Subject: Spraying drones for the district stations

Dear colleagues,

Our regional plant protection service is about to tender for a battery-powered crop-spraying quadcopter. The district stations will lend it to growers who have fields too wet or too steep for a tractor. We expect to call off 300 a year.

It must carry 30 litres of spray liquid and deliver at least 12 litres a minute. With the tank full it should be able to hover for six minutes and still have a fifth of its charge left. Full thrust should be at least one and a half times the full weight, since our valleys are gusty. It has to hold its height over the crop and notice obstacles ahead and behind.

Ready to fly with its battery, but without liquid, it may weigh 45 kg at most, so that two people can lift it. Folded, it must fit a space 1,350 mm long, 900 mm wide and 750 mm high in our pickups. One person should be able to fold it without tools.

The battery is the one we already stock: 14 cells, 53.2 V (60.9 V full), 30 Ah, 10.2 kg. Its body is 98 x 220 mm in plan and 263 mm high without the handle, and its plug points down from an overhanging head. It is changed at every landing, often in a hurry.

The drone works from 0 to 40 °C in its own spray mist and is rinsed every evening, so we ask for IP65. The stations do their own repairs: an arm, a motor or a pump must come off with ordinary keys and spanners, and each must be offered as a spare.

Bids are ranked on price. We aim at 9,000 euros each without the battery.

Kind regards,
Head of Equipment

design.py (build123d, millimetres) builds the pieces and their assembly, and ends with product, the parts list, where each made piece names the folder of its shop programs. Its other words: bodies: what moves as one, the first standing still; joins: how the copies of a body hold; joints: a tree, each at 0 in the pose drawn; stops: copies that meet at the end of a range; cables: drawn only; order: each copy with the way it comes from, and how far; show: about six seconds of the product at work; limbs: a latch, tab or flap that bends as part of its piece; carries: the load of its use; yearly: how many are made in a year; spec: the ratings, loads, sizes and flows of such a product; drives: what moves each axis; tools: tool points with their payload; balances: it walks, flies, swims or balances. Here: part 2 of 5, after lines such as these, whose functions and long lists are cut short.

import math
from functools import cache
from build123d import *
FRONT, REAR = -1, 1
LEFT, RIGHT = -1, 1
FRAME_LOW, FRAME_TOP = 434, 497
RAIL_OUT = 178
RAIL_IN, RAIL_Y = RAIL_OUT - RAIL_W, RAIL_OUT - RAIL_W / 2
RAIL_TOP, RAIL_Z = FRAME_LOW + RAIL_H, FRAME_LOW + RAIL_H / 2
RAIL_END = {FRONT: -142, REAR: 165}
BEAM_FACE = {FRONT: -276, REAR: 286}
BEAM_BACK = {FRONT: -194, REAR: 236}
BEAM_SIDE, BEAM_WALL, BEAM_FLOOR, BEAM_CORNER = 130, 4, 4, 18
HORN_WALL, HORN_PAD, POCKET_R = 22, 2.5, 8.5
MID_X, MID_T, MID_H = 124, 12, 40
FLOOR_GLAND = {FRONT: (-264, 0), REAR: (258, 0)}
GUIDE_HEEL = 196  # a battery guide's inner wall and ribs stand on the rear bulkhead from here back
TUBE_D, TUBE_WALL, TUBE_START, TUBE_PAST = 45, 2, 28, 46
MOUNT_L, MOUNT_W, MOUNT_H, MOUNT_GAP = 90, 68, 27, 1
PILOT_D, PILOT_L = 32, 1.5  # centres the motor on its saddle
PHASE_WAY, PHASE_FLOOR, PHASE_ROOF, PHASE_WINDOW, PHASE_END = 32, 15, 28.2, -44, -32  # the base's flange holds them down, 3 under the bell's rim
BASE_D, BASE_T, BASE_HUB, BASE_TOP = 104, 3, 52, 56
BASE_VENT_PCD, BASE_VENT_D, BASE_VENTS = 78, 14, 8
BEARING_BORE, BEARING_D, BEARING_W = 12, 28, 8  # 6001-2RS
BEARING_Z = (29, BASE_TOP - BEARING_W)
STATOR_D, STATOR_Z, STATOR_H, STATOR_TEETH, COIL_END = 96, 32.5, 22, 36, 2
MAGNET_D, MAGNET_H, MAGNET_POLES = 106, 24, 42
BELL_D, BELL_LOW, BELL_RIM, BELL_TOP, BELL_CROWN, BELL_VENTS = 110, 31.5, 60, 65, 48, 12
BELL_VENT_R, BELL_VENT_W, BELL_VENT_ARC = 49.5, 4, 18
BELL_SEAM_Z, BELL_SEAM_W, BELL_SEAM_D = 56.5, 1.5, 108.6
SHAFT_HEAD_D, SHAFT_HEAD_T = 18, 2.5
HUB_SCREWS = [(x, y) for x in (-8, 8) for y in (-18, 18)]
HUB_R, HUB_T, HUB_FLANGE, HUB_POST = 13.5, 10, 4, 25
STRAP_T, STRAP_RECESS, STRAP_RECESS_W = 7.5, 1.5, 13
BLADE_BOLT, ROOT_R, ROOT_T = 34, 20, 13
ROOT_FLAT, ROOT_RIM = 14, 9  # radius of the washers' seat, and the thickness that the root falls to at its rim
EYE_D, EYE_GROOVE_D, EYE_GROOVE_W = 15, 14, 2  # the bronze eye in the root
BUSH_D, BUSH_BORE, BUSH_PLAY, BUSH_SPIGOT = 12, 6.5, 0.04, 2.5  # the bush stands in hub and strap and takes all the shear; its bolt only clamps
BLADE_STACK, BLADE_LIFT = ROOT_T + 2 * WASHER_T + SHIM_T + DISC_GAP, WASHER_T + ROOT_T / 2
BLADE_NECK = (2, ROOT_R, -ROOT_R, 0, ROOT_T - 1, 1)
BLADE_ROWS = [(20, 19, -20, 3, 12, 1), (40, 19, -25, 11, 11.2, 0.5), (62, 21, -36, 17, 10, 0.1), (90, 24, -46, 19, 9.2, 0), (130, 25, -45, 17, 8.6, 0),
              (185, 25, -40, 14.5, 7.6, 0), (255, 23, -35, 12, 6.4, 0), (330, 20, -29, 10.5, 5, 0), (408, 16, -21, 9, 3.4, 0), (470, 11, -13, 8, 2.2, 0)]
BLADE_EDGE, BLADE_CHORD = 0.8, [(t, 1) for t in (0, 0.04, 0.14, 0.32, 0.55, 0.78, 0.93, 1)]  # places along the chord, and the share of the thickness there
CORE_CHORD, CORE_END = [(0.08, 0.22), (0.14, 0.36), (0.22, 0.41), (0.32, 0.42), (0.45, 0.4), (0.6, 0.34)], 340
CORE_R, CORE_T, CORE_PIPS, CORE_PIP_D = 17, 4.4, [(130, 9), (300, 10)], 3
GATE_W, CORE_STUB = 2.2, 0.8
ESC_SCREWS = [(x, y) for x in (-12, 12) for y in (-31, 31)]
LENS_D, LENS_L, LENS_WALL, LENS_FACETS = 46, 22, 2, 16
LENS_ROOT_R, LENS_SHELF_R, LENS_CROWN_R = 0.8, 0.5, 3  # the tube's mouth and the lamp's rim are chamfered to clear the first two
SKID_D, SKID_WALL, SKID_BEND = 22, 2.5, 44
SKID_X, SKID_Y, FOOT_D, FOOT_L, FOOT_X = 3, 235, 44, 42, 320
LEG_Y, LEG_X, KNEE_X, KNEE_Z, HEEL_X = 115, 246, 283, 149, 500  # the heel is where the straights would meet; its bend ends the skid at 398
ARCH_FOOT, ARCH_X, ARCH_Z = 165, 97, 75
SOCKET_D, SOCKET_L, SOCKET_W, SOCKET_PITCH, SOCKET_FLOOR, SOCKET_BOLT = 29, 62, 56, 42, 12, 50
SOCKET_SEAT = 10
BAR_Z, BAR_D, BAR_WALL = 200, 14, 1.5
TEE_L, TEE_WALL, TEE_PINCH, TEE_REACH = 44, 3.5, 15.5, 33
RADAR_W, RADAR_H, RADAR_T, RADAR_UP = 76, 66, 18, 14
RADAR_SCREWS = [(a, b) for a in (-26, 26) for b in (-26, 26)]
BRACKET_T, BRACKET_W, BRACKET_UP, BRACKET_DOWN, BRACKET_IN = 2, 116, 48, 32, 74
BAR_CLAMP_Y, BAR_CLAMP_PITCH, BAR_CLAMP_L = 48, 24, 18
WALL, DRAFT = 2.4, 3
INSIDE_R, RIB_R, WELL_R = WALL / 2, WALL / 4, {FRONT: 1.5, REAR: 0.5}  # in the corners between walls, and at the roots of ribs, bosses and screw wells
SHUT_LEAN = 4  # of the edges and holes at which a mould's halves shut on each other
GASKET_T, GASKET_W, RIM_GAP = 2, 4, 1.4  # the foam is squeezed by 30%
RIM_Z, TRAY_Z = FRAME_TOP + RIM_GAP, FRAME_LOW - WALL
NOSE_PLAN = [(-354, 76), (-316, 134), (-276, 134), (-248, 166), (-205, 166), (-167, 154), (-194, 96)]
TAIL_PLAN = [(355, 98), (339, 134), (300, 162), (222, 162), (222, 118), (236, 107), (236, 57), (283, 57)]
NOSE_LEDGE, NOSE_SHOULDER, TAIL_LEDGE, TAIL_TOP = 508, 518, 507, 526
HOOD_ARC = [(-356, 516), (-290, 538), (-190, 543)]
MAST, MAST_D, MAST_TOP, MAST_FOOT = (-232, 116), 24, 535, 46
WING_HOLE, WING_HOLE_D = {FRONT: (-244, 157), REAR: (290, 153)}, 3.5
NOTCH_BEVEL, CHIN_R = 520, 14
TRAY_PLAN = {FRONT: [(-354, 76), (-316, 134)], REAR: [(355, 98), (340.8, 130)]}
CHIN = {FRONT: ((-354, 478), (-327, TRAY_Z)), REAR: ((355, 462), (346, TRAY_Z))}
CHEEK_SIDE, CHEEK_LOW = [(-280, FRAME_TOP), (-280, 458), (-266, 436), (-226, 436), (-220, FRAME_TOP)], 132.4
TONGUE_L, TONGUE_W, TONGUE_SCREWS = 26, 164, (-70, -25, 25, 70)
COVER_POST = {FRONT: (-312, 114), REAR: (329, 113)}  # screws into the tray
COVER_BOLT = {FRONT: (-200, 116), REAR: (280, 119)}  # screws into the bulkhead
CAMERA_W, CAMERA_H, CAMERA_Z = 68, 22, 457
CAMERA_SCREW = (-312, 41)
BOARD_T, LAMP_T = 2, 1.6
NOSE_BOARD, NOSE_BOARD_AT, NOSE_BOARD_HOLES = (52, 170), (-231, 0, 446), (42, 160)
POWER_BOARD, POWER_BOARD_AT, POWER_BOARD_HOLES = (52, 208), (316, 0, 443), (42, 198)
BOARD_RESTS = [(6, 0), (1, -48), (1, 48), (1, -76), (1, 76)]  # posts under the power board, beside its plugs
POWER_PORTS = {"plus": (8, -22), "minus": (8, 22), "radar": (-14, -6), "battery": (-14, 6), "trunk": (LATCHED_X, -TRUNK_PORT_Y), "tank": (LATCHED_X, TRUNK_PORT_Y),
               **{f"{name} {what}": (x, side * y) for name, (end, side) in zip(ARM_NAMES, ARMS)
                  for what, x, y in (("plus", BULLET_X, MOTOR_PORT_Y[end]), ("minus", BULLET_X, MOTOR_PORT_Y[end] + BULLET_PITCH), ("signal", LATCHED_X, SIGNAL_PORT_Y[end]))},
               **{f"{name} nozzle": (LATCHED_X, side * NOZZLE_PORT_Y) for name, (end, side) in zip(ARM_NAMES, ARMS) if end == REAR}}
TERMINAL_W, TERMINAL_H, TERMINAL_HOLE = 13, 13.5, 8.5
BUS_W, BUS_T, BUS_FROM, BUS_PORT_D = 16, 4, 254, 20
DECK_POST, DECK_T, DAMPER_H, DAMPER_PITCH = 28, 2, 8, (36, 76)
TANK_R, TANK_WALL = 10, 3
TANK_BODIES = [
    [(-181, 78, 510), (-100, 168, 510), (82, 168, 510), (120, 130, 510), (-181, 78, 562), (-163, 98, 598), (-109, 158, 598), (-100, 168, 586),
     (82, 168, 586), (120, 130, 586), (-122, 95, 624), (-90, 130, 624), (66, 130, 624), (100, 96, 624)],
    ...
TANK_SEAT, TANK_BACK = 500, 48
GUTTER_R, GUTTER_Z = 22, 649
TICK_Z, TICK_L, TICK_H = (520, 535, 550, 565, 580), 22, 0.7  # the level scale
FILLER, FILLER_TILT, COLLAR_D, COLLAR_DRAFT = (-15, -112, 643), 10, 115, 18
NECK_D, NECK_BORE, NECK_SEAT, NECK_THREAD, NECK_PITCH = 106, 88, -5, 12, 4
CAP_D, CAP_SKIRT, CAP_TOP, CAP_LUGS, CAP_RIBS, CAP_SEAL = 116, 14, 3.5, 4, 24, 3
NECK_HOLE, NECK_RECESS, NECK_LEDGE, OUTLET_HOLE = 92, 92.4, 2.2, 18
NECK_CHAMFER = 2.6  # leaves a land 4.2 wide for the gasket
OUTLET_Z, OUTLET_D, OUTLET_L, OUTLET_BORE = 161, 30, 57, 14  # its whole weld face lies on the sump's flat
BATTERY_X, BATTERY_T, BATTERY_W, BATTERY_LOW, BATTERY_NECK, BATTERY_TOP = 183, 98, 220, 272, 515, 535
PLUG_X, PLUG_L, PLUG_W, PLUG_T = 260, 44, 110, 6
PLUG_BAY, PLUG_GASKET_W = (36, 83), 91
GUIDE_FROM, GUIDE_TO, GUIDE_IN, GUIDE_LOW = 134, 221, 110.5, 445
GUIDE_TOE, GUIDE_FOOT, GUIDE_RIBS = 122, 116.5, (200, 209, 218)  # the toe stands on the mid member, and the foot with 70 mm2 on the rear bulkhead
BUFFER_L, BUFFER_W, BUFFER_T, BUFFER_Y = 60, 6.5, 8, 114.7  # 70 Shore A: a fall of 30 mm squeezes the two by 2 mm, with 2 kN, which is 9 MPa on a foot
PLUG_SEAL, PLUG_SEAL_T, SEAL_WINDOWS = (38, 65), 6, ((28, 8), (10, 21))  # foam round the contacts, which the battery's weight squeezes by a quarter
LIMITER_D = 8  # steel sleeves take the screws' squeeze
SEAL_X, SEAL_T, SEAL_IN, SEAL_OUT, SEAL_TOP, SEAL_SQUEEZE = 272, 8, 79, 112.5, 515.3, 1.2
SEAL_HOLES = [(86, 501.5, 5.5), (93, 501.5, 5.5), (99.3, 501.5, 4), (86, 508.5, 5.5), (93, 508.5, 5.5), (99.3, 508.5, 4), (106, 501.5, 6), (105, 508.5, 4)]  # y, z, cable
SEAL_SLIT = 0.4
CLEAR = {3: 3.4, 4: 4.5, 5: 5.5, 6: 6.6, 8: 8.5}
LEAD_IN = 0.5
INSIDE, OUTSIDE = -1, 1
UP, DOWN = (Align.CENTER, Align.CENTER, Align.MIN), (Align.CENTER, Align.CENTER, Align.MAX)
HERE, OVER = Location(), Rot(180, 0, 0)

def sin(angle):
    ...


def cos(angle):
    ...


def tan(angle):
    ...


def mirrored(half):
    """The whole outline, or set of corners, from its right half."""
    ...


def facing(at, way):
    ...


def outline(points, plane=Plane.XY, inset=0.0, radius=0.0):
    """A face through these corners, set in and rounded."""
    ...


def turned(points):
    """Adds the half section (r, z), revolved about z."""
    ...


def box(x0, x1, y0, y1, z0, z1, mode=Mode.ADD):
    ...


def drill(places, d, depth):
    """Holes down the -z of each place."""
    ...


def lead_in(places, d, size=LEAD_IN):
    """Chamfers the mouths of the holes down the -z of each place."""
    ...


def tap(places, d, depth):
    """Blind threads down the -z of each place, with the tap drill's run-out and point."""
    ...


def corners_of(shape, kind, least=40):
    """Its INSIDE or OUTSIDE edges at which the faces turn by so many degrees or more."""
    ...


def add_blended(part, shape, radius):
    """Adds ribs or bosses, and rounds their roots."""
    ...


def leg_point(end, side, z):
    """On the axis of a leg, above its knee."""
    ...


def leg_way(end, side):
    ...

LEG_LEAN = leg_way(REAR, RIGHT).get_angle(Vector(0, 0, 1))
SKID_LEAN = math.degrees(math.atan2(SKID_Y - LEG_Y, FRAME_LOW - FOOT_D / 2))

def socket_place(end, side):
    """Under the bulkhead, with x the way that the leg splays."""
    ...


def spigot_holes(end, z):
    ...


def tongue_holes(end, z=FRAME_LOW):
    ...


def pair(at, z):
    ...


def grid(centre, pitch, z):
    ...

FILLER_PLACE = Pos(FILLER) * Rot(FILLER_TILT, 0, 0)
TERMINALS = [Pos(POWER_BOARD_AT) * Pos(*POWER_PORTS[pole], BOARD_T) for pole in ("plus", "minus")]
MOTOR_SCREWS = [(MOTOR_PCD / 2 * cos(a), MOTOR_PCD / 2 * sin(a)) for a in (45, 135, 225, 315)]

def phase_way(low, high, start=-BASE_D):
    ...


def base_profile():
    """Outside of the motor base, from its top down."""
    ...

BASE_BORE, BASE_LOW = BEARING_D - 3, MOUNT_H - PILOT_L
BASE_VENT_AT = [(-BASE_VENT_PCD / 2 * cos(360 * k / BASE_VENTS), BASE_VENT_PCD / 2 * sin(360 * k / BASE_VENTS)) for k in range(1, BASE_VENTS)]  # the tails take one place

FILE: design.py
def pilot_profile():
    r = PILOT_D / 2 - 0.025
    return [(r, MOUNT_H), (r, BASE_LOW + 0.3), (r - 0.3, BASE_LOW)]


def bearing_seat(mouth, shoulder):
    seat = (BEARING_D + 0.02) / 2  # a slip fit with retaining compound, which leaves the bearing its clearance
    return [(seat + LEAD_IN, mouth), (seat, mouth + math.copysign(LEAD_IN, shoulder - mouth)), (seat, shoulder), (BASE_BORE / 2, shoulder)]


def make_motor_base():
    """Carries the stator outside and the two bearings inside."""
    with BuildPart() as part:
        turned([*base_profile(), *pilot_profile(), *bearing_seat(BASE_LOW, BEARING_Z[0] + BEARING_W), *reversed(bearing_seat(BASE_TOP, BEARING_Z[1]))])
        drill([Pos(x, y, MOUNT_H + BASE_T) for x, y in BASE_VENT_AT], BASE_VENT_D, BASE_T)
        phase_way(MOUNT_H, PHASE_ROOF)
        phase_way(MOUNT_H, MOUNT_H + BASE_T, PHASE_WINDOW)
        tap([Pos(x, y, MOUNT_H) * Rot(180, 0, 0) for x, y in MOTOR_SCREWS], 4, 10)
    return part.part


BELL_ROOF, BELL_BOSS, SPACER_BORE = 57.5, 16.5, BEARING_BORE + 0.1
COLLAR_INNER, COLLAR_OUTER, COLLAR_LOW = 27, 29, 55.2  # radii and lower edge of the collar that keeps the jet off the upper bearing
MAGNET_Z = STATOR_Z + (STATOR_H - MAGNET_H) / 2


def bell_profiles():
    """Outside from the crown to the skirt, and inside from the skirt to the roof."""
    r, seat = BELL_D / 2, MAGNET_D / 2 + 0.03
    return ([(BELL_CROWN / 2, BELL_TOP), (r - 1, BELL_RIM), (r, BELL_RIM - 1)],
            [(seat + LEAD_IN, BELL_LOW), (seat, BELL_LOW + LEAD_IN), (seat, MAGNET_Z + MAGNET_H), (seat - 1, MAGNET_Z + MAGNET_H), (seat - 1, BELL_ROOF)])


def make_motor_bell():
    outside, inside = bell_profiles()
    with BuildPart() as part:
        collar = [(COLLAR_OUTER, BELL_ROOF), (COLLAR_OUTER, COLLAR_LOW), (COLLAR_INNER, COLLAR_LOW), (COLLAR_INNER, BELL_ROOF)]
        turned([(BEARING_BORE / 2, BELL_TOP), *outside, (BELL_D / 2, BELL_LOW), *inside, *collar, (BEARING_BORE / 2, BELL_ROOF)])
        with BuildSketch(Plane.XY.offset(BELL_ROOF)), PolarLocations(0, BELL_VENTS):
            SlotArc(Edge.make_circle(BELL_VENT_R, start_angle=-BELL_VENT_ARC / 2, end_angle=BELL_VENT_ARC / 2), BELL_VENT_W)
        extrude(amount=BELL_TOP - BELL_ROOF, mode=Mode.SUBTRACT)
        with Locations((0, 0, BELL_SEAM_Z)):  # the seam under the lid
            add(ring(BELL_SEAM_D, BELL_D + 1, BELL_SEAM_W), mode=Mode.SUBTRACT)
        drill([Pos(x, y, BELL_TOP) for x, y in HUB_SCREWS], 4, BELL_TOP - BELL_ROOF)
    return part.part


def make_bell_spacer():
    """Between the bell and the upper bearing's inner ring."""
    return ring(SPACER_BORE, BELL_BOSS, BELL_ROOF - BASE_TOP)


def make_bearing_spacer():
    """Between the inner rings, so that the end screw doesn't load the balls."""
    return ring(SPACER_BORE, BELL_BOSS, BEARING_Z[1] - BEARING_Z[0] - BEARING_W)


SHAFT_END = BEARING_Z[0] + 0.2


def shaft_profile():
    """From its lower end up: the two bearings' journal, the bell's press seat, the head."""
    r, seat = (BEARING_BORE + 0.006) / 2, (BEARING_BORE + 0.06) / 2  # k5, and the bell's grip
    return [(r - 0.5, SHAFT_END), (r, SHAFT_END + 0.5), (r, BELL_ROOF - 0.5), (seat, BELL_ROOF), (seat, BELL_TOP), (SHAFT_HEAD_D / 2, BELL_TOP),
            (SHAFT_HEAD_D / 2, BELL_TOP + SHAFT_HEAD_T)]


def make_motor_shaft():
    """Its head takes the rotor's lift and centres the hub."""
    with BuildPart() as part:
        turned([(0, SHAFT_END), *shaft_profile(), (0, BELL_TOP + SHAFT_HEAD_T)])
        tap([Pos(0, 0, SHAFT_END) * Rot(180, 0, 0)], 5, 12)
    return part.part


HUB_SEATS = [Pos(x, 0, HUB_T) for x in (-BLADE_BOLT, BLADE_BOLT)]
STRAP_SEATS = [Pos(x, 0, 0) * OVER for x in (-BLADE_BOLT, BLADE_BOLT)]


def make_rotor_hub():
    with BuildPart() as part:
        with BuildSketch() as plan:
            SlotCenterToCenter(2 * BLADE_BOLT, 2 * HUB_R)
            RectangleRounded(28, 49, 5.5)
            fillet([v for v in plan.vertices() if abs(abs(v.Y) - HUB_R) < 0.01 and abs(v.X) < 20], 4.2)
        extrude(amount=HUB_FLANGE)
        with BuildSketch():
            SlotCenterToCenter(2 * BLADE_BOLT, 2 * HUB_R)
        extrude(amount=HUB_T)
        with BuildSketch():  # the post carries the strap, and stops the folded blades
            Rectangle(HUB_POST, 2 * HUB_R)
        extrude(amount=HUB_T + BLADE_STACK)
        drill([Pos(0, 0, SHAFT_HEAD_T + 0.5)], SHAFT_HEAD_D + 0.05, SHAFT_HEAD_T + 0.5)
        lead_in([Rot(180, 0, 0)], SHAFT_HEAD_D + 0.05)
        with BuildSketch(Plane.XY.offset(HUB_T - 1)):
            RectangleRounded(HUB_POST - 8, 2 * HUB_R - 7, 4.2)
        extrude(amount=BLADE_STACK + 1, mode=Mode.SUBTRACT)
        drill([Pos(x, y, HUB_FLANGE) for x, y in HUB_SCREWS], CLEAR[4], HUB_FLANGE)
        drill(HUB_SEATS, 6, HUB_T)
        drill(HUB_SEATS, BUSH_D, BUSH_SPIGOT)
        lead_in(HUB_SEATS, BUSH_D, 0.3)
    return part.part


def make_blade_strap():
    with BuildPart() as part:
        with BuildSketch():
            SlotCenterToCenter(2 * BLADE_BOLT, 2 * HUB_R)
            with Locations((-BLADE_BOLT, 0), (BLADE_BOLT, 0)):
                Circle(CLEAR[6] / 2, mode=Mode.SUBTRACT)
        extrude(amount=STRAP_T)
        chamfer(part.faces().sort_by(Axis.Z)[-1].outer_wire().edges(), 2 * LEAD_IN)
        with BuildSketch(Plane.XY.offset(STRAP_T)):  # the bolts' heads lie in this groove
            SlotCenterToCenter(2 * BLADE_BOLT, STRAP_RECESS_W)
        extrude(amount=-STRAP_RECESS, mode=Mode.SUBTRACT)
        drill(STRAP_SEATS, BUSH_D, BUSH_SPIGOT)
        lead_in(STRAP_SEATS, BUSH_D, 0.3)
    return part.part


BUSH_L = BLADE_STACK + 2 * BUSH_SPIGOT


def make_blade_bush():
    """The blade swings on it."""
    return ring(BUSH_BORE, BUSH_D - BUSH_PLAY, BUSH_L)


def make_blade_eye():
    """Both shots are moulded round it; it spreads the bush's push, and holds the core in the second mould."""
    with BuildPart() as part:
        with Locations((0, 0, -ROOT_T / 2)):
            add(ring(BUSH_D, EYE_D, ROOT_T))
        with Locations((0, 0, -EYE_GROOVE_W / 2)):
            add(ring(EYE_GROOVE_D, EYE_D + 1, EYE_GROOVE_W), mode=Mode.SUBTRACT)
    return part.part


def aerofoil(row, hand, part, chord=BLADE_CHORD):
    """Points of a section from its leading edge back: part is 1 for the top, -1 for the underside, 0 for the camber line.
    It is thickest at a fifth of its chord, so that its weight lies close behind the lift: the blade twists about 1 degree at 4,050 rpm and, warm and wet, would flutter at 5,200."""
    x, lead, trail, pitch, thick, oval = row
    points = []
    for t, share in chord:
        if chord is CORE_CHORD:  # in the neck the core reaches further back, and stays as thin as a shot allows
            t, share = t + 0.55 * oval * (t - chord[0][0]), min(share * (1 + 0.5 * oval), (CORE_T - 0.4) / thick)
        y, belly = lead + (trail - lead) * t, (1 - oval) * 3.5 * math.sqrt(t) * (1 - t) ** 2 + oval * (1 - abs(2 * t - 1) ** 2.5) ** 0.5
        camber = 0.008 * pitch * (lead - trail) * t * (1 - t)
        points.append(Vector(x, hand * y, y * tan(pitch) + camber + part * share * (BLADE_EDGE + (thick - BLADE_EDGE) * belly) / 2))
    return points


def blade_loft(hand, chord):
    sections = []
    for row in (BLADE_NECK, *BLADE_ROWS):
        top, under = aerofoil(row, hand, 1, chord), aerofoil(row, hand, -1, chord)
        spacing = list(range(len(top)))
        sections.append(Face(Wire([Edge.make_spline(top, parameters=spacing), Edge.make_line(top[-1], under[-1]),
                                   Edge.make_spline(under[::-1], parameters=spacing), Edge.make_line(under[0], top[0])])))
    loft(sections)


def root_profile(r, thick):
    return [(r - 0.6, thick / 2), (r + 0.6, BLADE_EDGE), (r + 0.6, -BLADE_EDGE), (r - 0.6, -thick / 2)]


@cache
def blade_body(hand):
    """The whole blade; hand 1 turns counter-clockwise. Its neck is as wide and as thick as its root, and runs into it without a step.
    Full throttle pulls with 6.6 kN: under 60 MPa beside the eye and about 35 in the neck, where the warm resin bears 140."""
    with BuildPart() as part:
        blade_loft(hand, BLADE_CHORD)
        turned([(0, ROOT_T / 2), (ROOT_FLAT, ROOT_T / 2), *root_profile(ROOT_R, ROOT_RIM), (ROOT_FLAT, -ROOT_T / 2), (0, -ROOT_T / 2)])
        drill([Pos(0, 0, ROOT_T / 2)], BUSH_D, ROOT_T)
    return part.part


@cache
def core_room(hand):
    """The core, with the eye and its pips running on through the skin; they hold it in the second mould."""
    with BuildPart() as part:
        blade_loft(hand, CORE_CHORD)
        split(bisect_by=Plane.YZ.offset(CORE_END), keep=Keep.BOTTOM)
        collar = [(0, ROOT_T), (EYE_D / 2, ROOT_T), (EYE_D / 2, CORE_T / 2)]
        turned([*collar, *root_profile(CORE_R, CORE_T), *((r, -z) for r, z in reversed(collar))])
        with Locations(*((x, hand * y, 0) for x, y in CORE_PIPS)):
            Cylinder(CORE_PIP_D / 2, 2 * ROOT_T)
    return part.part


@cache
def first_shot(hand):
    """The core with the eye in it."""
    with BuildPart() as part:
        add(core_room(hand))
        add(blade_body(hand), mode=Mode.INTERSECT)
    return part.part


def blade_core(hand):
    """The blade is too thick for one shot: this is moulded first. Core and skin each close round the eye, so that neither hangs on their bond."""
    with BuildPart() as part:
        add(first_shot(hand))
        add(make_blade_eye(), mode=Mode.SUBTRACT)
    return part.part


def gate_stub():
    """What is left on the core where its gate is cut off."""
    with BuildPart() as part:
        box(-CORE_R, -CORE_R - CORE_STUB, -GATE_W / 2 - 0.1, GATE_W / 2 + 0.1, -BLADE_EDGE - 0.1, BLADE_EDGE + 0.1)
    return part.part


def blade(hand):
    with BuildPart() as part:
        add(blade_body(hand))
        add([core_room(hand), gate_stub()], mode=Mode.SUBTRACT)
    return part.part


def make_blade_core_ccw():
    return blade_core(1)


def make_blade_core_cw():
    return blade_core(-1)


def make_blade_ccw():
    return blade(1)


def make_blade_cw():
    return blade(-1)


STRAP_L, STRAP_WALL, STRAP_RIBS, STRAP_GAP, STRAP_W, STRAP_FLANGE = 38, 2.5, (-15, -5, 5, 15), 0.15, 72, 3


def make_controller_strap():
    """A ribbed half collar that draws the motor controller down onto the tube."""
    r, half = TUBE_D / 2, STRAP_L / 2
    ribs = [p for x in STRAP_RIBS for p in ((x - 1.1, r + STRAP_WALL), (x - 0.7, r + 5), (x + 0.7, r + 5), (x + 1.1, r + STRAP_WALL))]
    with BuildPart() as part:
        revolve(outline([(-half, r), (0.3 - half, r + STRAP_WALL), *ribs, (half - 0.3, r + STRAP_WALL), (half, r)]), Axis.X)
        split(bisect_by=Plane.XY.offset(-STRAP_GAP), keep=Keep.BOTTOM)
        with BuildSketch(Plane.XY.offset(-STRAP_GAP)):
            RectangleRounded(STRAP_L - 2, STRAP_W, 4)
            Rectangle(STRAP_L, TUBE_D + 2, mode=Mode.SUBTRACT)
        extrude(amount=-STRAP_FLANGE)
        drill([Pos(x, y, -STRAP_GAP) for x, y in ESC_SCREWS], CLEAR[3], STRAP_FLANGE)
    return part.part


LENS_SPIGOT, LENS_SHELF, LENS_CROWN = 8, 4, 15.6


def lens_profiles():
    """The spigot and flange from outside, the rings of the dome's facets, and the inside from the crown down."""
    plug, r = TUBE_D / 2 - TUBE_WALL - 0.05, LENS_D / 2
    flange = [(plug - 0.15, -LENS_SPIGOT), (plug, 0), (r, 0), (r, 2)]
    dome = [(r - 1.4, 2), (r - 2.2, 8), (r - 3.4, 13.5), (r - 6.6, 18), (r - 12.5, LENS_L - 1)]
    inner = [(0, LENS_L - LENS_WALL), (r - 12.7, LENS_L - 2.9), (r - 7.2, LENS_CROWN), (r - 5.8, 11), (r - 5.6, LENS_SHELF), (plug - 1.8, LENS_SHELF), (plug - 1.6, -LENS_SPIGOT)]
    return flange, dome, inner


def make_lamp_lens():
    flange, dome, inner = lens_profiles()
    step = 360 / LENS_FACETS
    with BuildPart() as part:
        turned([(0, -LENS_SPIGOT), *flange, (0, 2)])
        ConvexPolyhedron([(0, 0, LENS_L), *((r * cos(step * (k + n / 2)), r * sin(step * (k + n / 2)), z) for n, (r, z) in enumerate(dome) for k in range(LENS_FACETS))])
        revolve(outline([*inner, (0, -LENS_SPIGOT)], Plane.XZ), Axis.Z, mode=Mode.SUBTRACT)
        for z, radius in ((0, LENS_ROOT_R), (LENS_SHELF, LENS_SHELF_R), (LENS_CROWN, LENS_CROWN_R)):
            fillet([e for e in corners_of(part.part, INSIDE) if abs(e.center().Z - z) < 0.01], radius)
    return part.part


# ---------------------------------------------------------------- landing gear

def skid_corners():
    """The corners of a skid's centre line in its own plane: x along the body, y up its slope."""
    def slope(z):
        return (z - FOOT_D / 2) / cos(SKID_LEAN)
    top = leg_point(REAR, RIGHT, FRAME_LOW) - leg_way(REAR, RIGHT) * SOCKET_FLOOR
    half = [(top.X - SKID_X, slope(top.Z)), (KNEE_X, slope(KNEE_Z)), (HEEL_X, 0), (ARCH_FOOT, 0), (ARCH_X, slope(ARCH_Z))]
    return [*((-x, y) for x, y in half), *reversed(half)]


def skid_place(side):
    return Pos(SKID_X, side * SKID_Y, FOOT_D / 2) * Rot(0, 0, 90 - side * 90) * Rot(90 + SKID_LEAN, 0, 0)


def skid_holes():
    """For the sockets' cross bolts."""
    return [skid_place(RIGHT).inverse() * leg_bolt(end, RIGHT) * Pos(0, 0, SKID_D / 2) for end in (FRONT, REAR)]


def leg_bolt(end, side):
    return socket_place(end, side) * SOCKET_AXIS * Pos(0, 0, -SOCKET_BOLT) * Rot(0, 90, 0)


def make_skid():
    with BuildPart() as part:
        with BuildLine() as path:
            FilletPolyline(*skid_corners(), radius=SKID_BEND)
        a, b = (Vector(p) for p in skid_corners()[:2])
        with BuildSketch(Plane(a, z_dir=b - a)):
            Circle(SKID_D / 2)
            Circle(SKID_D / 2 - SKID_WALL, mode=Mode.SUBTRACT)
        sweep(path=path.line)
        drill(skid_holes(), CLEAR[4], SKID_D)
    return part.part


SOCKET_AXIS = Rot(0, -LEG_LEAN, 0)  # its z runs up the leg
SOCKET_SHOULDER, SOCKET_GUSSET = 14, 28


def make_leg_socket():
    r = SOCKET_D / 2
    with BuildPart() as part:
        with Locations(SOCKET_AXIS * Pos(0, 0, 10)):
            Cylinder(r, SOCKET_L + 10, align=DOWN)
        gusset = [(s * y, z) for s in (1, -1) for y, z in [(SOCKET_W / 2, 10), (SOCKET_W / 2, -SOCKET_SHOULDER), (r + 3, -SOCKET_GUSSET)][::s]]
        extrude(outline(gusset, Plane(SOCKET_AXIS * Plane.YZ.location)), r, both=True)
        split(bisect_by=Plane.XY, keep=Keep.BOTTOM)
        drill([SOCKET_AXIS * Pos(0, 0, -SOCKET_FLOOR)], SKID_D + 0.1, SOCKET_L)
        lead_in([SOCKET_AXIS * Pos(0, 0, -SOCKET_L) * Rot(180, 0, 0)], SKID_D + 0.1)
        bolts = (-SOCKET_PITCH / 2, SOCKET_PITCH / 2)
        drill([Pos(0, y, 0) for y in bolts], CLEAR[5], SOCKET_L)
        drill([Pos(0, y, -SOCKET_SEAT) for y in bolts], 10, SOCKET_L)
        drill([SOCKET_AXIS * Pos(r, 0, -SOCKET_BOLT) * Rot(0, 90, 0)], CLEAR[4], SOCKET_D)
    return part.part


TEE_EAR, TEE_SLIT, TEE_TAPER = TEE_REACH + 8, 1.5, 15


def tee_section():
    with BuildSketch() as sketch:
        Circle(SKID_D / 2 + TEE_WALL)
        Rectangle(TEE_EAR, BAR_D + 2 * TEE_WALL, align=(Align.MIN, Align.CENTER))
        Circle(SKID_D / 2 + 0.05, mode=Mode.SUBTRACT)
        with Locations((TEE_PINCH + 5, 0)):
            Rectangle(TEE_EAR, BAR_D + 0.2, align=(Align.MIN, Align.CENTER), mode=Mode.SUBTRACT)
    return sketch.sketch.face()


def make_tee():
    """A slit collar, which a screw draws shut round the leg; its two ears take the crossbar."""
    r = SKID_D / 2 + TEE_WALL
    with BuildPart() as part:
        extrude(tee_section(), TEE_L / 2, both=True)
        box(0, TEE_EAR, -TEE_SLIT / 2, TEE_SLIT / 2, -TEE_L, TEE_L, Mode.SUBTRACT)
        drill([facing((TEE_PINCH, r, 0), (0, 1, 0))], 4, 2 * r)
        drill([facing((TEE_PINCH, r, 0), (0, 1, 0))], CLEAR[4], r)
        for s in (-1, 1):
            extrude(outline([(TEE_TAPER, s * TEE_L / 2), (TEE_EAR, s * 7), (TEE_EAR, s * TEE_L / 2)], Plane.XZ), r, both=True, mode=Mode.SUBTRACT)
        drill([facing((TEE_REACH, r, 0), (0, 1, 0))], CLEAR[4], 2 * r)
    return part.part


def tee_place(end, side):
    way, inward = leg_way(end, side), Vector(0, -side, 0)
    return Plane(leg_point(end, side, BAR_Z), inward - way * inward.dot(way), way).location


def bar_place(end):
    """The middle of a crossbar: y along it, x along the tees' screws, outward."""
    tee = Plane(tee_place(end, RIGHT))
    at = tee.origin + tee.x_dir * TEE_REACH
    out = tee.y_dir * math.copysign(1, tee.y_dir.X * end)
    return Plane((at.X, 0, at.Z), out, out.cross(Vector(0, end, 0))).location


BAR_HOLE = (tee_place(REAR, RIGHT) * Pos(TEE_REACH, 0, 0)).position.Y
BAR_L = 2 * round(BAR_HOLE + 8)


def make_crossbar():
    with BuildPart() as part:
        with BuildSketch(Plane.XZ):
            Circle(BAR_D / 2)
            Circle(BAR_D / 2 - BAR_WALL, mode=Mode.SUBTRACT)
        extrude(amount=BAR_L / 2, both=True)
        drill([facing((BAR_D / 2, y, 0), (1, 0, 0)) for y in (-BAR_HOLE, BAR_HOLE)], CLEAR[4], BAR_D)
    return part.part


FOOT_BORE = SKID_D - 0.6  # stretched onto the skid


def foot_profile():
    """Outside of a foot, (r, z), with its three ribs."""
    half, root, tip = FOOT_L / 2, FOOT_D / 2 - 4, FOOT_D / 2
    ribs = [p for z in (-12, 0, 12) for p in ((root, z - 4.5), (tip - 1, z - 3.5), (tip, z - 2), (tip, z + 2), (tip - 1, z + 3.5), (root, z + 4.5))]
    return [(SKID_D / 2 + 3, -half), (root, 2 - half), *ribs, (root, half - 2), (SKID_D / 2 + 3, half)]


def make_foot():
    with BuildPart() as part:
        turned([(FOOT_BORE / 2, -FOOT_L / 2), *foot_profile(), (FOOT_BORE / 2, FOOT_L / 2)])
    return part.part


def bent_angle(up, reach, thickness, width):
    """Adds a right-angled sheet: its web's outer face at x = 0 up to z = up, its flange's underside at z = 0 back to x = -reach."""
    with BuildSketch(Plane.XZ) as section:
        add(outline([(0, up), (0, 0), (-reach, 0), (-reach, thickness), (-thickness, thickness), (-thickness, up)]))
        fillet([v for v in section.vertices() if v.X == 0 and v.Y == 0], 2 * thickness)
        fillet([v for v in section.vertices() if abs(v.X + thickness) + abs(v.Y - thickness) < 0.01], thickness)
    extrude(section.sketch, width / 2, both=True)


def radar_bracket_holes():
    """(y, z, d) in the web, and (x, y, d) in the flange."""
    web = [(y, BRACKET_DOWN + RADAR_UP + z, CLEAR[3]) for y, z in RADAR_SCREWS]
    web += [(s * BAR_CLAMP_Y, BRACKET_DOWN + z, CLEAR[4]) for s in (-1, 1) for z in (-BAR_CLAMP_PITCH / 2, BAR_CLAMP_PITCH / 2)]
    return web, [(TERRAIN_X + x, y, CLEAR[3]) for x, y in RADAR_SCREWS] + [(TERRAIN_X, 0, 30)]


TERRAIN_X, BRACKET_R, RADAR_PLATE_LOW = -41, 6, 12


def make_radar_bracket():
    web, flange = radar_bracket_holes()
    with BuildPart() as part:
        bent_angle(BRACKET_DOWN + BRACKET_UP, BRACKET_IN, BRACKET_T, BRACKET_W)
        fillet(part.edges().filter_by(Axis.X).group_by(Axis.Z)[-1] + part.edges().filter_by(Axis.Z).group_by(Axis.X)[0], BRACKET_R)
        for y, z, d in web:
            drill([facing((0, y, z), (1, 0, 0))], d, BRACKET_T)
        for x, y, d in flange:
            drill([Pos(x, y, BRACKET_T)], d, BRACKET_T)
    return part.part


def make_radar_plate():
    """The rear radar needs no flange."""
    with BuildPart() as part:
        with BuildSketch(Plane.YZ):
            with Locations((0, (BRACKET_DOWN + BRACKET_UP + RADAR_PLATE_LOW) / 2)):
                RectangleRounded(BRACKET_W, BRACKET_DOWN + BRACKET_UP - RADAR_PLATE_LOW, BRACKET_R)
            for y, z, d in radar_bracket_holes()[0]:
                with Locations((y, z)):
                    Circle(d / 2, mode=Mode.SUBTRACT)
        extrude(amount=-BRACKET_T)
    return part.part

BAR_CLAMP_FACE = BAR_D / 2 - 0.1  # stands off the bracket, so that the screws squeeze the bar


def bar_clamp_section():
    """(x, z) about the bar."""
    return [(BAR_CLAMP_FACE, -17), (BAR_CLAMP_FACE, 17), (-4, 17), (-10, 6), (-10, -6), (-4, -17)]


def make_bar_clamp():
    with BuildPart() as part:
        with BuildSketch(Plane.XZ):
            add(outline(bar_clamp_section()))
            Circle(BAR_D / 2, mode=Mode.SUBTRACT)
            Rectangle(BAR_D, BAR_D, align=(Align.MIN, Align.CENTER), mode=Mode.SUBTRACT)
        extrude(amount=BAR_CLAMP_L / 2, both=True)
        drill([facing((BAR_D / 2, 0, z), (1, 0, 0)) for z in (-BAR_CLAMP_PITCH / 2, BAR_CLAMP_PITCH / 2)], 4, 20)
    return part.part


# ---------------------------------------------------------------- covers

def drafted(half, z, height, taper, inset):
    """A plan outline drawn in by taper over that height (down, if negative), and set in by a wall."""
    a = outline(mirrored(half), Plane.XY.offset(z), inset / cos(taper))
    b = outline(mirrored(half), Plane.XY.offset(z + height), inset / cos(taper) + abs(height) * tan(taper))
    low = a.outer_wire().order_edges()
    top = [min(b.edges(), key=lambda e: (e.center() - edge.center()).length + 100 * (e % 0.5).cross(edge % 0.5).length) for edge in low]
    sides = [Face(Wire.make_polygon([p @ 0, p @ 1, *((q @ 1, q @ 0) if (p % 0.5).dot(q % 0.5) > 0 else (q @ 0, q @ 1))])) for p, q in zip(low, top)]
    return Solid(Shell([a, b, *sides])).fix()


def slab(points, plane, inset):
    """A side or end view, drawn right through the cover."""
    return Solid.extrude(outline(points, plane.offset(-500), inset), plane.z_dir * 1000)


@cache
def cover_body(end, inset=0.0):
    """The outside of a cover; set in by a wall, its inside."""
    low = RIM_Z - 10
    with BuildPart() as part:
        if end == FRONT:
            with BuildSketch(Plane.XZ):  # the hood, arched from the nose back
                with BuildLine():
                    ThreePointArc(*((x, z - inset) for x, z in HOOD_ARC))
                    Polyline((HOOD_ARC[-1][0], HOOD_ARC[-1][1] - inset), (HOOD_ARC[-1][0], low), (HOOD_ARC[0][0], low), (HOOD_ARC[0][0], HOOD_ARC[0][1] - inset))
                make_face()
            extrude(amount=200, both=True)
            add(drafted([(-400, 76), (-140, 112)], NOSE_SHOULDER - 8, 45, 25, inset), mode=Mode.INTERSECT)
            shoulder = [(-400, 104), (-140, 162)]
            add(drafted(shoulder, NOSE_LEDGE - 8, NOSE_SHOULDER - NOSE_LEDGE + 8 - inset, 35, inset))
            box(-400, -140, -200, 200, low, NOSE_LEDGE - inset)
            with Locations(*pair(MAST, NOSE_LEDGE - 4)):  # the stubs' feet run out on the ledge
                Cone(MAST_FOOT / 2 + 3 - 1.3 * inset, MAST_D / 2 - 1.3 * inset, NOSE_SHOULDER - NOSE_LEDGE + 7, align=UP)
            add(drafted(NOSE_PLAN, RIM_Z, 50, DRAFT, inset), mode=Mode.INTERSECT)
            with Locations(*pair(MAST, NOSE_LEDGE - 4)):  # stubs for the satellite antennas
                Cone(MAST_D / 2 + 1.5 - inset, MAST_D / 2 - 0.5 - inset, MAST_TOP - NOSE_LEDGE + 4 - inset, align=UP)
        else:
            add(slab([(y, z) for y, z in ((200, low), (200, TAIL_LEDGE - 6), (140, TAIL_LEDGE + 6), (128, TAIL_TOP - 5), (100, TAIL_TOP), (-100, TAIL_TOP),
                                          (-128, TAIL_TOP - 5), (-140, TAIL_LEDGE + 6), (-200, TAIL_LEDGE - 6), (-200, low))], Plane.YZ, inset))
            with BuildSketch(Plane.XZ):  # the roof falls toward the tail
                with BuildLine():
                    ThreePointArc((210, TAIL_TOP + 4 - inset), (305, TAIL_TOP - 2 - inset), (362, TAIL_TOP - 17 - inset))
                    Polyline((362, TAIL_TOP - 17 - inset), (362, low), (210, low), (210, TAIL_TOP + 4 - inset))
                make_face()
            extrude(amount=200, both=True, mode=Mode.INTERSECT)
            add(drafted(TAIL_PLAN, RIM_Z, 40, DRAFT, inset), mode=Mode.INTERSECT)
            (x, y), low, high = TAIL_PLAN[-1], NOTCH_BEVEL - 10, NOTCH_BEVEL + 20  # the notch for the battery's plug is bevelled
            add(slab([(200, low), (x - 9, low), (x + 21, high), (200, high)], Plane.XZ, -inset) & slab([(9 - y, low), (y - 9, low), (y + 21, high), (-y - 21, high)], Plane.YZ, -inset),
                mode=Mode.SUBTRACT)
    return part.part


def cover_pits(end):
    """What the cavity's steel forms: the screw wells with their holes, and a hole in each wing."""
    with BuildPart() as part:
        with Locations(*pair(WING_HOLE[end], RIM_Z + 4)):
            Cone(WING_HOLE_D / 2 - 4 * tan(SHUT_LEAN), WING_HOLE_D / 2 + 16 * tan(SHUT_LEAN), 20, align=UP)
        with Locations(*pair(COVER_POST[end], RIM_Z), *pair(COVER_BOLT[end], RIM_Z)):
            with Locations((0, 0, 1)):
                Cone(3.6, 4.6, 50, align=UP)
            with Locations((0, 0, -RIM_GAP)):
                Cylinder(1.8, RIM_GAP + 1, align=UP)
    return part.part


def cover_ribs(end):
    """The right sealing rib in plan; it parts the bay from the wings over the hinges."""
    y = BEAM_SIDE - GASKET_W / 2
    return [(-277.5, y + 4.6), (-270.6, y), (-172, y)] if end == FRONT else [(SEAL_X, TAIL_PLAN[-1][1] + WALL / 2), (SEAL_X, y), (346, y)]


def seal_outline(squeeze=0.0):
    """(y, z) of the cable seal; less its squeeze, the window for it in the tail cover's rib."""
    return [(SEAL_IN + squeeze, FRAME_TOP), (SEAL_OUT - squeeze, FRAME_TOP), (SEAL_OUT - squeeze - 2, SEAL_TOP - squeeze), (SEAL_IN + squeeze + 2, SEAL_TOP - squeeze)]


def sealing_ribs(end):
    """Both ribs, drafted and mitred at their bend."""
    with BuildPart() as part:
        for side in (LEFT, RIGHT):
            corners = [Vector(x, side * y) for x, y in cover_ribs(end)]
            first, second = ((b - a).normalized().cross(Vector(0, 0, 1)) for a, b in zip(corners, corners[1:]))
            flank = list(zip(corners, (first, (first + second) / (1 + first.dot(second)), second)))
            loft([outline([p + s * half * across for s in (1, -1) for p, across in flank[::s]], Plane.XY.offset(RIM_Z + z)) for half, z in ((0.7, 0), (1.2, 40))], ruled=True)
        add(cover_body(end, WALL / 2), mode=Mode.INTERSECT)
    return part.part


def cover_wells(end):
    """The screw wells from inside; their feet stand on the tray's posts and on the bulkhead."""
    with BuildPart() as part:
        with Locations(*pair(COVER_POST[end], FRAME_TOP), *pair(COVER_BOLT[end], FRAME_TOP)):
            Cone(5.3, 6.4, 50, align=UP)
        with BuildPart(mode=Mode.INTERSECT):
            add(cover_body(end, WALL / 2))
            with Locations(*pair(COVER_POST[end], FRAME_TOP), *pair(COVER_BOLT[end], FRAME_TOP)):
                Cylinder(5.5, RIM_GAP, align=UP)
    return part.part


def cover(end):
    with BuildPart() as part:
        add(cover_body(end))
        add(cover_body(end, WALL), mode=Mode.SUBTRACT)
        fillet(corners_of(part.part, INSIDE), INSIDE_R)
        add_blended(part, sealing_ribs(end), RIB_R)
        add_blended(part, cover_wells(end), WELL_R[end])
        add(cover_pits(end), mode=Mode.SUBTRACT)
        if end == REAR:  # the harness comes in under the battery guides
            for side in (LEFT, RIGHT):
                extrude(outline([(side * y, z) for y, z in seal_outline(SEAL_SQUEEZE)], Plane.YZ.offset(SEAL_X)), SEAL_T / 2, both=True, mode=Mode.SUBTRACT)
                extrude(outline([(side * y, z) for y, z in ((116, RIM_Z - 1), (147, RIM_Z - 1), (146, 508), (138, 512.5), (117, 512.5))], Plane.YZ.offset(215)), 12, mode=Mode.SUBTRACT)
                extrude(outline([(side * y, z) for y, z in ((83, RIM_Z - 1), (122, RIM_Z - 1), (121, 512.5), (84, 512.5))], Plane.YZ.offset(215)), 27, mode=Mode.SUBTRACT)
    return part.part


def make_nose_cover():
    return cover(FRONT)


def make_tail_cover():
    return cover(REAR)


@cache
def tray_body(end, inset=0.0):
    """The outside of a tray, running on past the bulkhead's face; set in by a wall, its inside."""
    (x0, z0), (x1, z1) = CHIN[end]
    plan = [*TRAY_PLAN[end], (BEAM_FACE[end] - end * 40, TRAY_PLAN[end][-1][1])]
    with BuildPart() as part:
        add(drafted(plan, FRAME_TOP, TRAY_Z - FRAME_TOP - 5, DRAFT, inset))
        add(slab([(x0 + end * 6, FRAME_TOP + 10), (x0 + end * 6, z0 + 6 * (z0 - z1) / abs(x0 - x1)), (x1, z1), (0, z1), (0, FRAME_TOP + 10)], Plane.XZ, inset), mode=Mode.INTERSECT)
        add(slab([(150, FRAME_TOP + 10), (150, 478), (116, TRAY_Z), (-116, TRAY_Z), (-150, 478), (-150, FRAME_TOP + 10)], Plane.YZ, inset), mode=Mode.INTERSECT)
        if end == FRONT:  # the chin blends into the sides
            chin_face = max(part.faces().filter_by(lambda f: f.normal_at().X < -0.5 and f.normal_at().Z < -0.3), key=lambda f: f.area)
            fillet(chin_face.edges().filter_by(lambda e: abs(e.center().Y) > 50), CHIN_R - inset)
    return part.part


@cache
def tray_room(end):
    """The inside of a tray, with its corners rounded."""
    with BuildPart() as part:
        add(tray_body(end, WALL))
        top, back = part.faces().sort_by(Axis.Z)[-1], part.faces().sort_by(Axis.X)[-1 if end == FRONT else 0]
        fillet([e for e in corners_of(part.part, OUTSIDE) if e not in top.edges() and e not in back.edges()], INSIDE_R)
    return part.part


def tray_bosses(end):
    """Places of the tops of its bosses for 2.9 mm screws."""
    if end == FRONT:
        return [*pair(COVER_POST[end], FRAME_TOP), *pair(CAMERA_SCREW, CAMERA_Z - CAMERA_H / 2)]
    return [*pair(COVER_POST[end], FRAME_TOP), *grid(POWER_BOARD_AT, POWER_BOARD_HOLES, POWER_BOARD_AT[2])]


def tray_pits(end):
    """What the cavity's steel forms: the posts are cored from below."""
    with BuildPart() as part:
        with Locations(*pair(COVER_POST[end], FRAME_TOP - 11)):
            with Locations(Rot(180, 0, 0)):
                Cone(2.4, 3.8, 70, align=UP)
    return part.part


def camera_window():
    with BuildPart() as part:
        with BuildSketch(Plane.YZ.offset(-365)), Locations((0, CAMERA_Z)):
            RectangleRounded(CAMERA_W + 0.6, CAMERA_H + 0.6, 8.3)
        extrude(amount=38)
    return part.part


def between_cheeks(top, low):
    """The nose tray's cheeks run back beside the bulkhead to the hinges; top and low are half widths."""
    floor = min(z for _, z in CHEEK_SIDE)
    return slab(CHEEK_SIDE, Plane.XZ, 0) & slab([(top, FRAME_TOP), (low, floor), (-low, floor), (-top, FRAME_TOP)], Plane.YZ, 0)


def cheek_body():
    return between_cheeks(TRAY_PLAN[FRONT][-1][1], CHEEK_LOW)


def tray(end):
    face = BEAM_FACE[end]
    with BuildPart() as bosses:
        for place in tray_bosses(end):
            tall = place.position.Z == FRAME_TOP
            with Locations(place * Rot(180, 0, 0)):
                Cone(*((4, 5.8, 70) if tall else (3.1, 3.6, 20)), align=UP)
        if end == REAR:
            with Locations(Pos(POWER_BOARD_AT)), Locations(*(Pos(x, y, 0) * Rot(180, 0, 0) for x, y in BOARD_RESTS)):
                Cone(1.2, 1.6, 20, align=UP)
        add(tray_body(end, WALL / 2), mode=Mode.INTERSECT)
    with BuildPart() as part:
        add(tray_body(end))
        add(tray_room(end), mode=Mode.SUBTRACT)
        add_blended(part, bosses.part, RIB_R)
        add(tray_pits(end), mode=Mode.SUBTRACT)
        lean = end * (FRAME_TOP - TRAY_Z) * tan(0.6)
        extrude(outline([(face + end * 0.1, FRAME_LOW), (face + end * 0.1 + lean, FRAME_TOP + 2), (0, FRAME_TOP + 2), (0, TRAY_Z - 1), (face + end * 0.1, TRAY_Z - 1)], Plane.XZ),
                200, both=True, mode=Mode.SUBTRACT)
        box(face + end * 2, face - end * TONGUE_L, -TONGUE_W / 2, TONGUE_W / 2, TRAY_Z, FRAME_LOW)  # the tongue under the bulkhead
        drill(tongue_holes(end, TRAY_Z), CLEAR[4], WALL)
        drill([Pos(*FLOOR_GLAND[end], FRAME_LOW)], 20, WALL)
        for place in tray_bosses(end):
            drill([place], 2.3, min(place.position.Z - FRAME_LOW - 0.5, 8 if place.position.Z == FRAME_TOP else 12))
        if end == FRONT:
            add(camera_window(), mode=Mode.SUBTRACT)
            add(cheek_body() - between_cheeks(BEAM_SIDE + 0.9, BEAM_SIDE + 0.2))
    return part.part


def make_nose_tray():
    return tray(FRONT)


def make_tail_tray():
    return tray(REAR)


def gasket_face(end):
    """It follows the tray's rim and the bulkhead's walls."""
    rim = TRAY_PLAN[end]
    if end == FRONT:
        half = [*rim, (BEAM_FACE[end], rim[-1][1]), (BEAM_FACE[end] + 6, BEAM_SIDE), (-180, BEAM_SIDE), (BEAM_BACK[end], 96)]
    else:
        fore, aft, inner = SEAL_X - GASKET_W / 2, SEAL_X + GASKET_W / 2, BEAM_SIDE - GASKET_W
        return outline(mirrored([*rim, (fore, BEAM_SIDE), (fore, SEAL_OUT - 0.4), (aft, SEAL_OUT - 0.4), (aft, inner), (rim[-1][0] - 2.5, inner), (rim[0][0] - GASKET_W, rim[0][1] - 1)]))
    return outline(mirrored(half)) - outline(mirrored(half), inset=GASKET_W)


def socket_gasket_face():
    """Under the battery's socket, and on along the tail cover's notch to the cable seals."""
    fore, aft, back, notch = SEAL_X - GASKET_W / 2, SEAL_X + GASKET_W / 2, PLUG_X + PLUG_L / 2 + 0.2, TAIL_PLAN[-1][1] - 1
    with BuildSketch() as sketch:
        add(outline(mirrored([(PLUG_X - PLUG_L / 2, PLUG_GASKET_W / 2), (back, PLUG_GASKET_W / 2), (back, notch), (fore, notch), (fore, SEAL_IN + 0.4), (aft, SEAL_IN + 0.4),
                              (aft, notch + GASKET_W), (BEAM_FACE[REAR], notch + GASKET_W)])))
        with Locations((PLUG_X, 0)):
            RectangleRounded(*PLUG_BAY, POCKET_R, mode=Mode.SUBTRACT)
    return sketch.sketch.face()


CAMERA_FLANGE = (78, 36, 11)  # width, height and corner


def chin(inset=0.0):
    """The plane of the nose's chin at the camera, so far behind its outside, facing out."""
    (x0, z0), (x1, z1) = CHIN[FRONT]
    out = Vector(z1 - z0, 0, x0 - x1).normalized()
    return Plane((x0 + (x1 - x0) * (CAMERA_Z - z0) / (z1 - z0) - inset / out.X, 0, CAMERA_Z), (0, 1, 0), out)


def camera_gasket_face():
    with BuildSketch() as sketch:
        RectangleRounded(*CAMERA_FLANGE)
        RectangleRounded(CAMERA_W + 1, CAMERA_H + 6, 8, mode=Mode.SUBTRACT)
    return sketch.sketch.face()


def gasket(face):
    with BuildPart() as part:
        extrude(face, GASKET_T, dir=(0, 0, 1))
    return part.part


def make_socket_gasket():
    return gasket(socket_gasket_face())


def make_camera_gasket():
    return gasket(camera_gasket_face())


def sealant(end):
    """The bead in the corner between a tray and its bulkhead."""
    with BuildPart() as part:
        box(BEAM_FACE[end], BEAM_FACE[end] + end * GASKET_W, -BEAM_SIDE - 0.2, BEAM_SIDE + 0.2, FRAME_LOW, FRAME_TOP)
        add(tray_room(end), mode=Mode.INTERSECT)
        add(tray_body(end, WALL + GASKET_W), mode=Mode.SUBTRACT)
    return part.part


def make_nose_gasket():
    return gasket(gasket_face(FRONT))


def make_tail_gasket():
    return gasket(gasket_face(REAR))


def deck_face():
    with BuildSketch() as sketch:
        RectangleRounded(*NOSE_BOARD, 5)
        with GridLocations(*NOSE_BOARD_HOLES, 2, 2), Locations((0, 0)):
            Circle(CLEAR[3] / 2, mode=Mode.SUBTRACT)
        with GridLocations(*DAMPER_PITCH, 2, 2):
            Circle(CLEAR[3] / 2, mode=Mode.SUBTRACT)
        with Locations((0, -58), (0, 58)):
            RectangleRounded(34, 26, 6, mode=Mode.SUBTRACT)
        RectangleRounded(30, 56, 6, mode=Mode.SUBTRACT)
    return sketch.sketch


def make_deck():
    """Carries the flight controller over the nose board."""
    with BuildPart() as part:
        extrude(deck_face(), DECK_T)
    return part.part


def board(size, holes, terminals=()):
    with BuildPart() as part:
        with BuildSketch():
            RectangleRounded(*size, 3)
            with GridLocations(*holes, 2, 2):
                Circle(1.6, mode=Mode.SUBTRACT)
        extrude(amount=BOARD_T)
        for x, y in terminals:
            drill([Pos(x, y, BOARD_T)], TERMINAL_HOLE, BOARD_T)
    return part.part


def make_nose_board():
    return board(NOSE_BOARD, NOSE_BOARD_HOLES)


def make_power_board():
    return board(POWER_BOARD, POWER_BOARD_HOLES, [POWER_PORTS["plus"], POWER_PORTS["minus"]])


def make_bus_bar():
    """Pushed through the bulkhead into a clip of the battery socket, and bolted to the power board; origin at the bolt."""
    tip = BUS_FROM - TERMINALS[0].position.X
    with BuildPart() as part:
        with BuildSketch() as plan:
            with Locations((tip, 0)):
                Rectangle(BUS_W / 2 - tip, BUS_W, align=(Align.MIN, Align.CENTER))
            chamfer(plan.vertices(), 2)
            Circle(CLEAR[8] / 2, mode=Mode.SUBTRACT)
        extrude(amount=BUS_T)
    return part.part


GUIDE_LEAN, GUIDE_SKIRT, TONGUE_T = 0.7, RIM_Z + 1, 4


def guide_body(inset=0.0):
    """The outside of the right guide, running on below and behind; set in by a wall, its inside."""
    out, foot, low = RAIL_IN + WALL, RAIL_TOP + WALL, GUIDE_LOW - 10
    steps = [(GUIDE_IN, low), (GUIDE_IN + GUIDE_LEAN + 0.1, BATTERY_NECK), (146, BATTERY_NECK), (150, 511), (out - 3, 510), (out, 506), (out + 0.3, foot),
             (RAIL_OUT - 1, foot), (RAIL_OUT - 0.4, low), (RAIL_OUT - 0.4, low - 10), (GUIDE_IN, low - 10)]
    side_view = [(GUIDE_TOE, low - 10), (GUIDE_TOE + 1, FRAME_TOP), (GUIDE_FROM + 0.5, FRAME_TOP), (GUIDE_FROM + 1, BATTERY_NECK + 10),
                 (GUIDE_TO + 30, BATTERY_NECK + 10), (GUIDE_TO + 30, low - 10)]
    return slab(steps, Plane.YZ, inset) & slab(side_view, Plane.XZ, inset)


def guide_tongue():
    with BuildPart() as part:
        with BuildSketch(Plane.XY.offset(GUIDE_LOW)), Locations((BATTERY_X, GUIDE_IN - 1)):
            Rectangle(TONGUE_T, 6)
        extrude(amount=BATTERY_NECK - GUIDE_LOW - 2, taper=0.55)
        chamfer(part.faces().sort_by(Axis.Z)[-1].edges().filter_by(Axis.Y), 1.1)
    return part.part


def guide_ribs():
    with BuildPart() as part:
        for x in GUIDE_RIBS:
            foot = [(x - 1.1, GUIDE_IN + 1.5), (x + 1.1, GUIDE_IN + 1.5), (x + 1.1, GUIDE_FOOT), (x - 1.1, GUIDE_FOOT)]
            extrude(outline(foot, Plane.XY.offset(BATTERY_NECK - 1)), BATTERY_NECK - 1 - FRAME_TOP, (0, 0, -1), taper=1)
    return part.part


def guide_clearance():
    """All that lies under and behind the right guide's edges, clear of the frame; each step leans."""
    lean, low, step, heel = tan(SHUT_LEAN), GUIDE_LOW - 20, RAIL_END[REAR] - 0.5, MID_X + MID_T / 2 + 0.5
    fore, aft, top = GUIDE_TOE - 20, GUIDE_TO + 40, BATTERY_NECK + 5
    inner = [(fore, low), (fore, RAIL_TOP), (heel, RAIL_TOP), (heel + (RAIL_TOP - GUIDE_LOW) * lean, GUIDE_LOW), (GUIDE_HEEL - 0.5 - (FRAME_TOP - GUIDE_LOW) * lean, GUIDE_LOW),
             (GUIDE_HEEL - 0.5, FRAME_TOP), (GUIDE_TO - (BATTERY_NECK - FRAME_TOP) * lean, FRAME_TOP), (GUIDE_TO + (top - BATTERY_NECK) * lean, top), (aft, top), (aft, low)]
    outer = [(fore, low), (fore, RAIL_TOP), (step - (FRAME_TOP - RAIL_TOP) * lean, RAIL_TOP), (step, FRAME_TOP), (step + 25, FRAME_TOP), (step + 26, GUIDE_SKIRT),
             (aft, GUIDE_SKIRT), (aft, low)]
    beside_wall = [(GUIDE_IN + WALL - 0.1, low - 1), (GUIDE_IN + WALL + 0.8, GUIDE_SKIRT + 1), (200, GUIDE_SKIRT + 1), (200, low - 1)]
    return slab(inner, Plane.XZ, 0) + (slab(outer, Plane.XZ, 0) & slab(beside_wall, Plane.YZ, 0))


def battery_guide(side):
    """A cowl over the harness; its tongue runs in the battery's groove, and the battery's head lands on a buffer on its roof."""
    with BuildPart() as part:
        add(guide_body())
        add(guide_body(WALL), mode=Mode.SUBTRACT)
        add(guide_clearance(), mode=Mode.SUBTRACT)
        fillet(corners_of(part.part, INSIDE, 30), INSIDE_R)
        add_blended(part, [guide_tongue(), guide_ribs()], RIB_R)
        drill([p for p in spigot_holes(REAR, RAIL_TOP + WALL) if p.position.Y > 0], LIMITER_D, WALL)
        if side == LEFT:
            mirror(about=Plane.XZ, mode=Mode.REPLACE)
    return part.part


def make_left_battery_guide():
    return battery_guide(LEFT)


def make_right_battery_guide():
    return battery_guide(RIGHT)


def buffer_face():
    with BuildSketch() as sketch:
        RectangleRounded(BUFFER_L, BUFFER_W, 2)
    return sketch.sketch


def make_battery_buffer():
    with BuildPart() as part:
        extrude(buffer_face(), BUFFER_T)
    return part.part


def plug_seal_face():
    """Each blade has a window of its own, and so have the data pins."""
    blade_window, pin_window = SEAL_WINDOWS
    with BuildSketch() as sketch:
        RectangleRounded(*PLUG_SEAL, 6)
        with Locations(*((0, t.position.Y) for t in TERMINALS)):
            RectangleRounded(*blade_window, 2, mode=Mode.SUBTRACT)
        RectangleRounded(*pin_window, 2, mode=Mode.SUBTRACT)
    return sketch.sketch


def make_plug_seal():
    with BuildPart() as part:
        extrude(plug_seal_face(), PLUG_SEAL_T)
    return part.part


def seal_face():
    with BuildSketch() as sketch:
        add(outline(seal_outline()))
        for y, z, d in SEAL_HOLES:
            with Locations((y, z)):
                Circle(d / 2, mode=Mode.SUBTRACT)
                Rectangle(SEAL_SLIT, SEAL_TOP - FRAME_TOP, align=(Align.CENTER, Align.MIN if z > SEAL_HOLES[0][1] else Align.MAX), mode=Mode.SUBTRACT)
    return sketch.sketch


def make_cable_seal():
    """Soft rubber, slit so that the leads go in with their plugs on; the tail cover wedges it shut."""
    with BuildPart() as part:
        extrude(seal_face(), SEAL_T / 2, both=True)
    return part.part


# ---------------------------------------------------------------- tank

@cache
def tank_body(inset=0.0):
    """The outside of the tank; set in by its wall, the room inside."""
    with BuildPart() as part:
        for corners in TANK_BODIES:
            with BuildPart() as body:
                ConvexPolyhedron(mirrored(corners))
                offset(amount=TANK_R - inset)
        with Locations(Pos(0, 0, GUTTER_Z) * Rot(0, 90, 0)):
            Cylinder(GUTTER_R + inset, 500, mode=Mode.SUBTRACT)
        with BuildPart(mode=Mode.PRIVATE) as seat:  # the filler's collar
            r = COLLAR_D / 2 - inset / cos(COLLAR_DRAFT)
            turned([(0, -inset), (r + inset * tan(COLLAR_DRAFT), -inset), (r + 50 * tan(COLLAR_DRAFT), -50), (0, -50)])
            fillet(seat.faces().sort_by(Axis.Z)[-1].edges(), 6 - inset)
        add(FILLER_PLACE * Pos(0, 0, NECK_SEAT) * seat.part)
        if not inset:  # ticks under the filler
            wall = -max(y for _, y, _ in TANK_BODIES[0]) - TANK_R
            with BuildSketch(Plane.XZ.offset(-wall)), Locations(*((FILLER[0], z) for z in TICK_Z)):
                Rectangle(TICK_L, 3)
            extrude(amount=TICK_H, taper=30)
    return part.part


def make_tank():
    with BuildPart() as part:
        add(tank_body())
        add(tank_body(TANK_WALL), mode=Mode.SUBTRACT)
        drill([FILLER_PLACE * Pos(0, 0, NECK_SEAT)], NECK_HOLE, TANK_WALL)
        drill([facing((TANK_BACK, 0, OUTLET_Z), (1, 0, 0))], OUTLET_HOLE, TANK_WALL)
    return part.part


CAP_ROOF = CAP_SKIRT + 0.7 * CAP_SEAL  # screwed home with 3 N m, the cap squeezes its foam gasket by 30%
CAP_RIM, CAP_SEAT, CAP_RELIEF, VENT_D = NECK_SEAT + 1, 101.5, CAP_ROOF - 1.5, 8


def make_filler_neck():
    """Spin-welded onto the tank round its pilot; the strainer hangs in a recess, inside the gasket."""
    r, bore, pilot, recess, foot, ledge = NECK_D / 2, NECK_BORE / 2, NECK_HOLE / 2 - 0.1, NECK_RECESS / 2, NECK_SEAT - TANK_WALL, CAP_SKIRT - NECK_LEDGE
    with BuildPart() as part:
        turned([(bore, foot), (pilot, foot), (pilot, NECK_SEAT), (r, NECK_SEAT), (r, CAP_SKIRT - NECK_CHAMFER), (r - NECK_CHAMFER, CAP_SKIRT), (recess, CAP_SKIRT), (recess, ledge), (bore, ledge)])
    return part.part
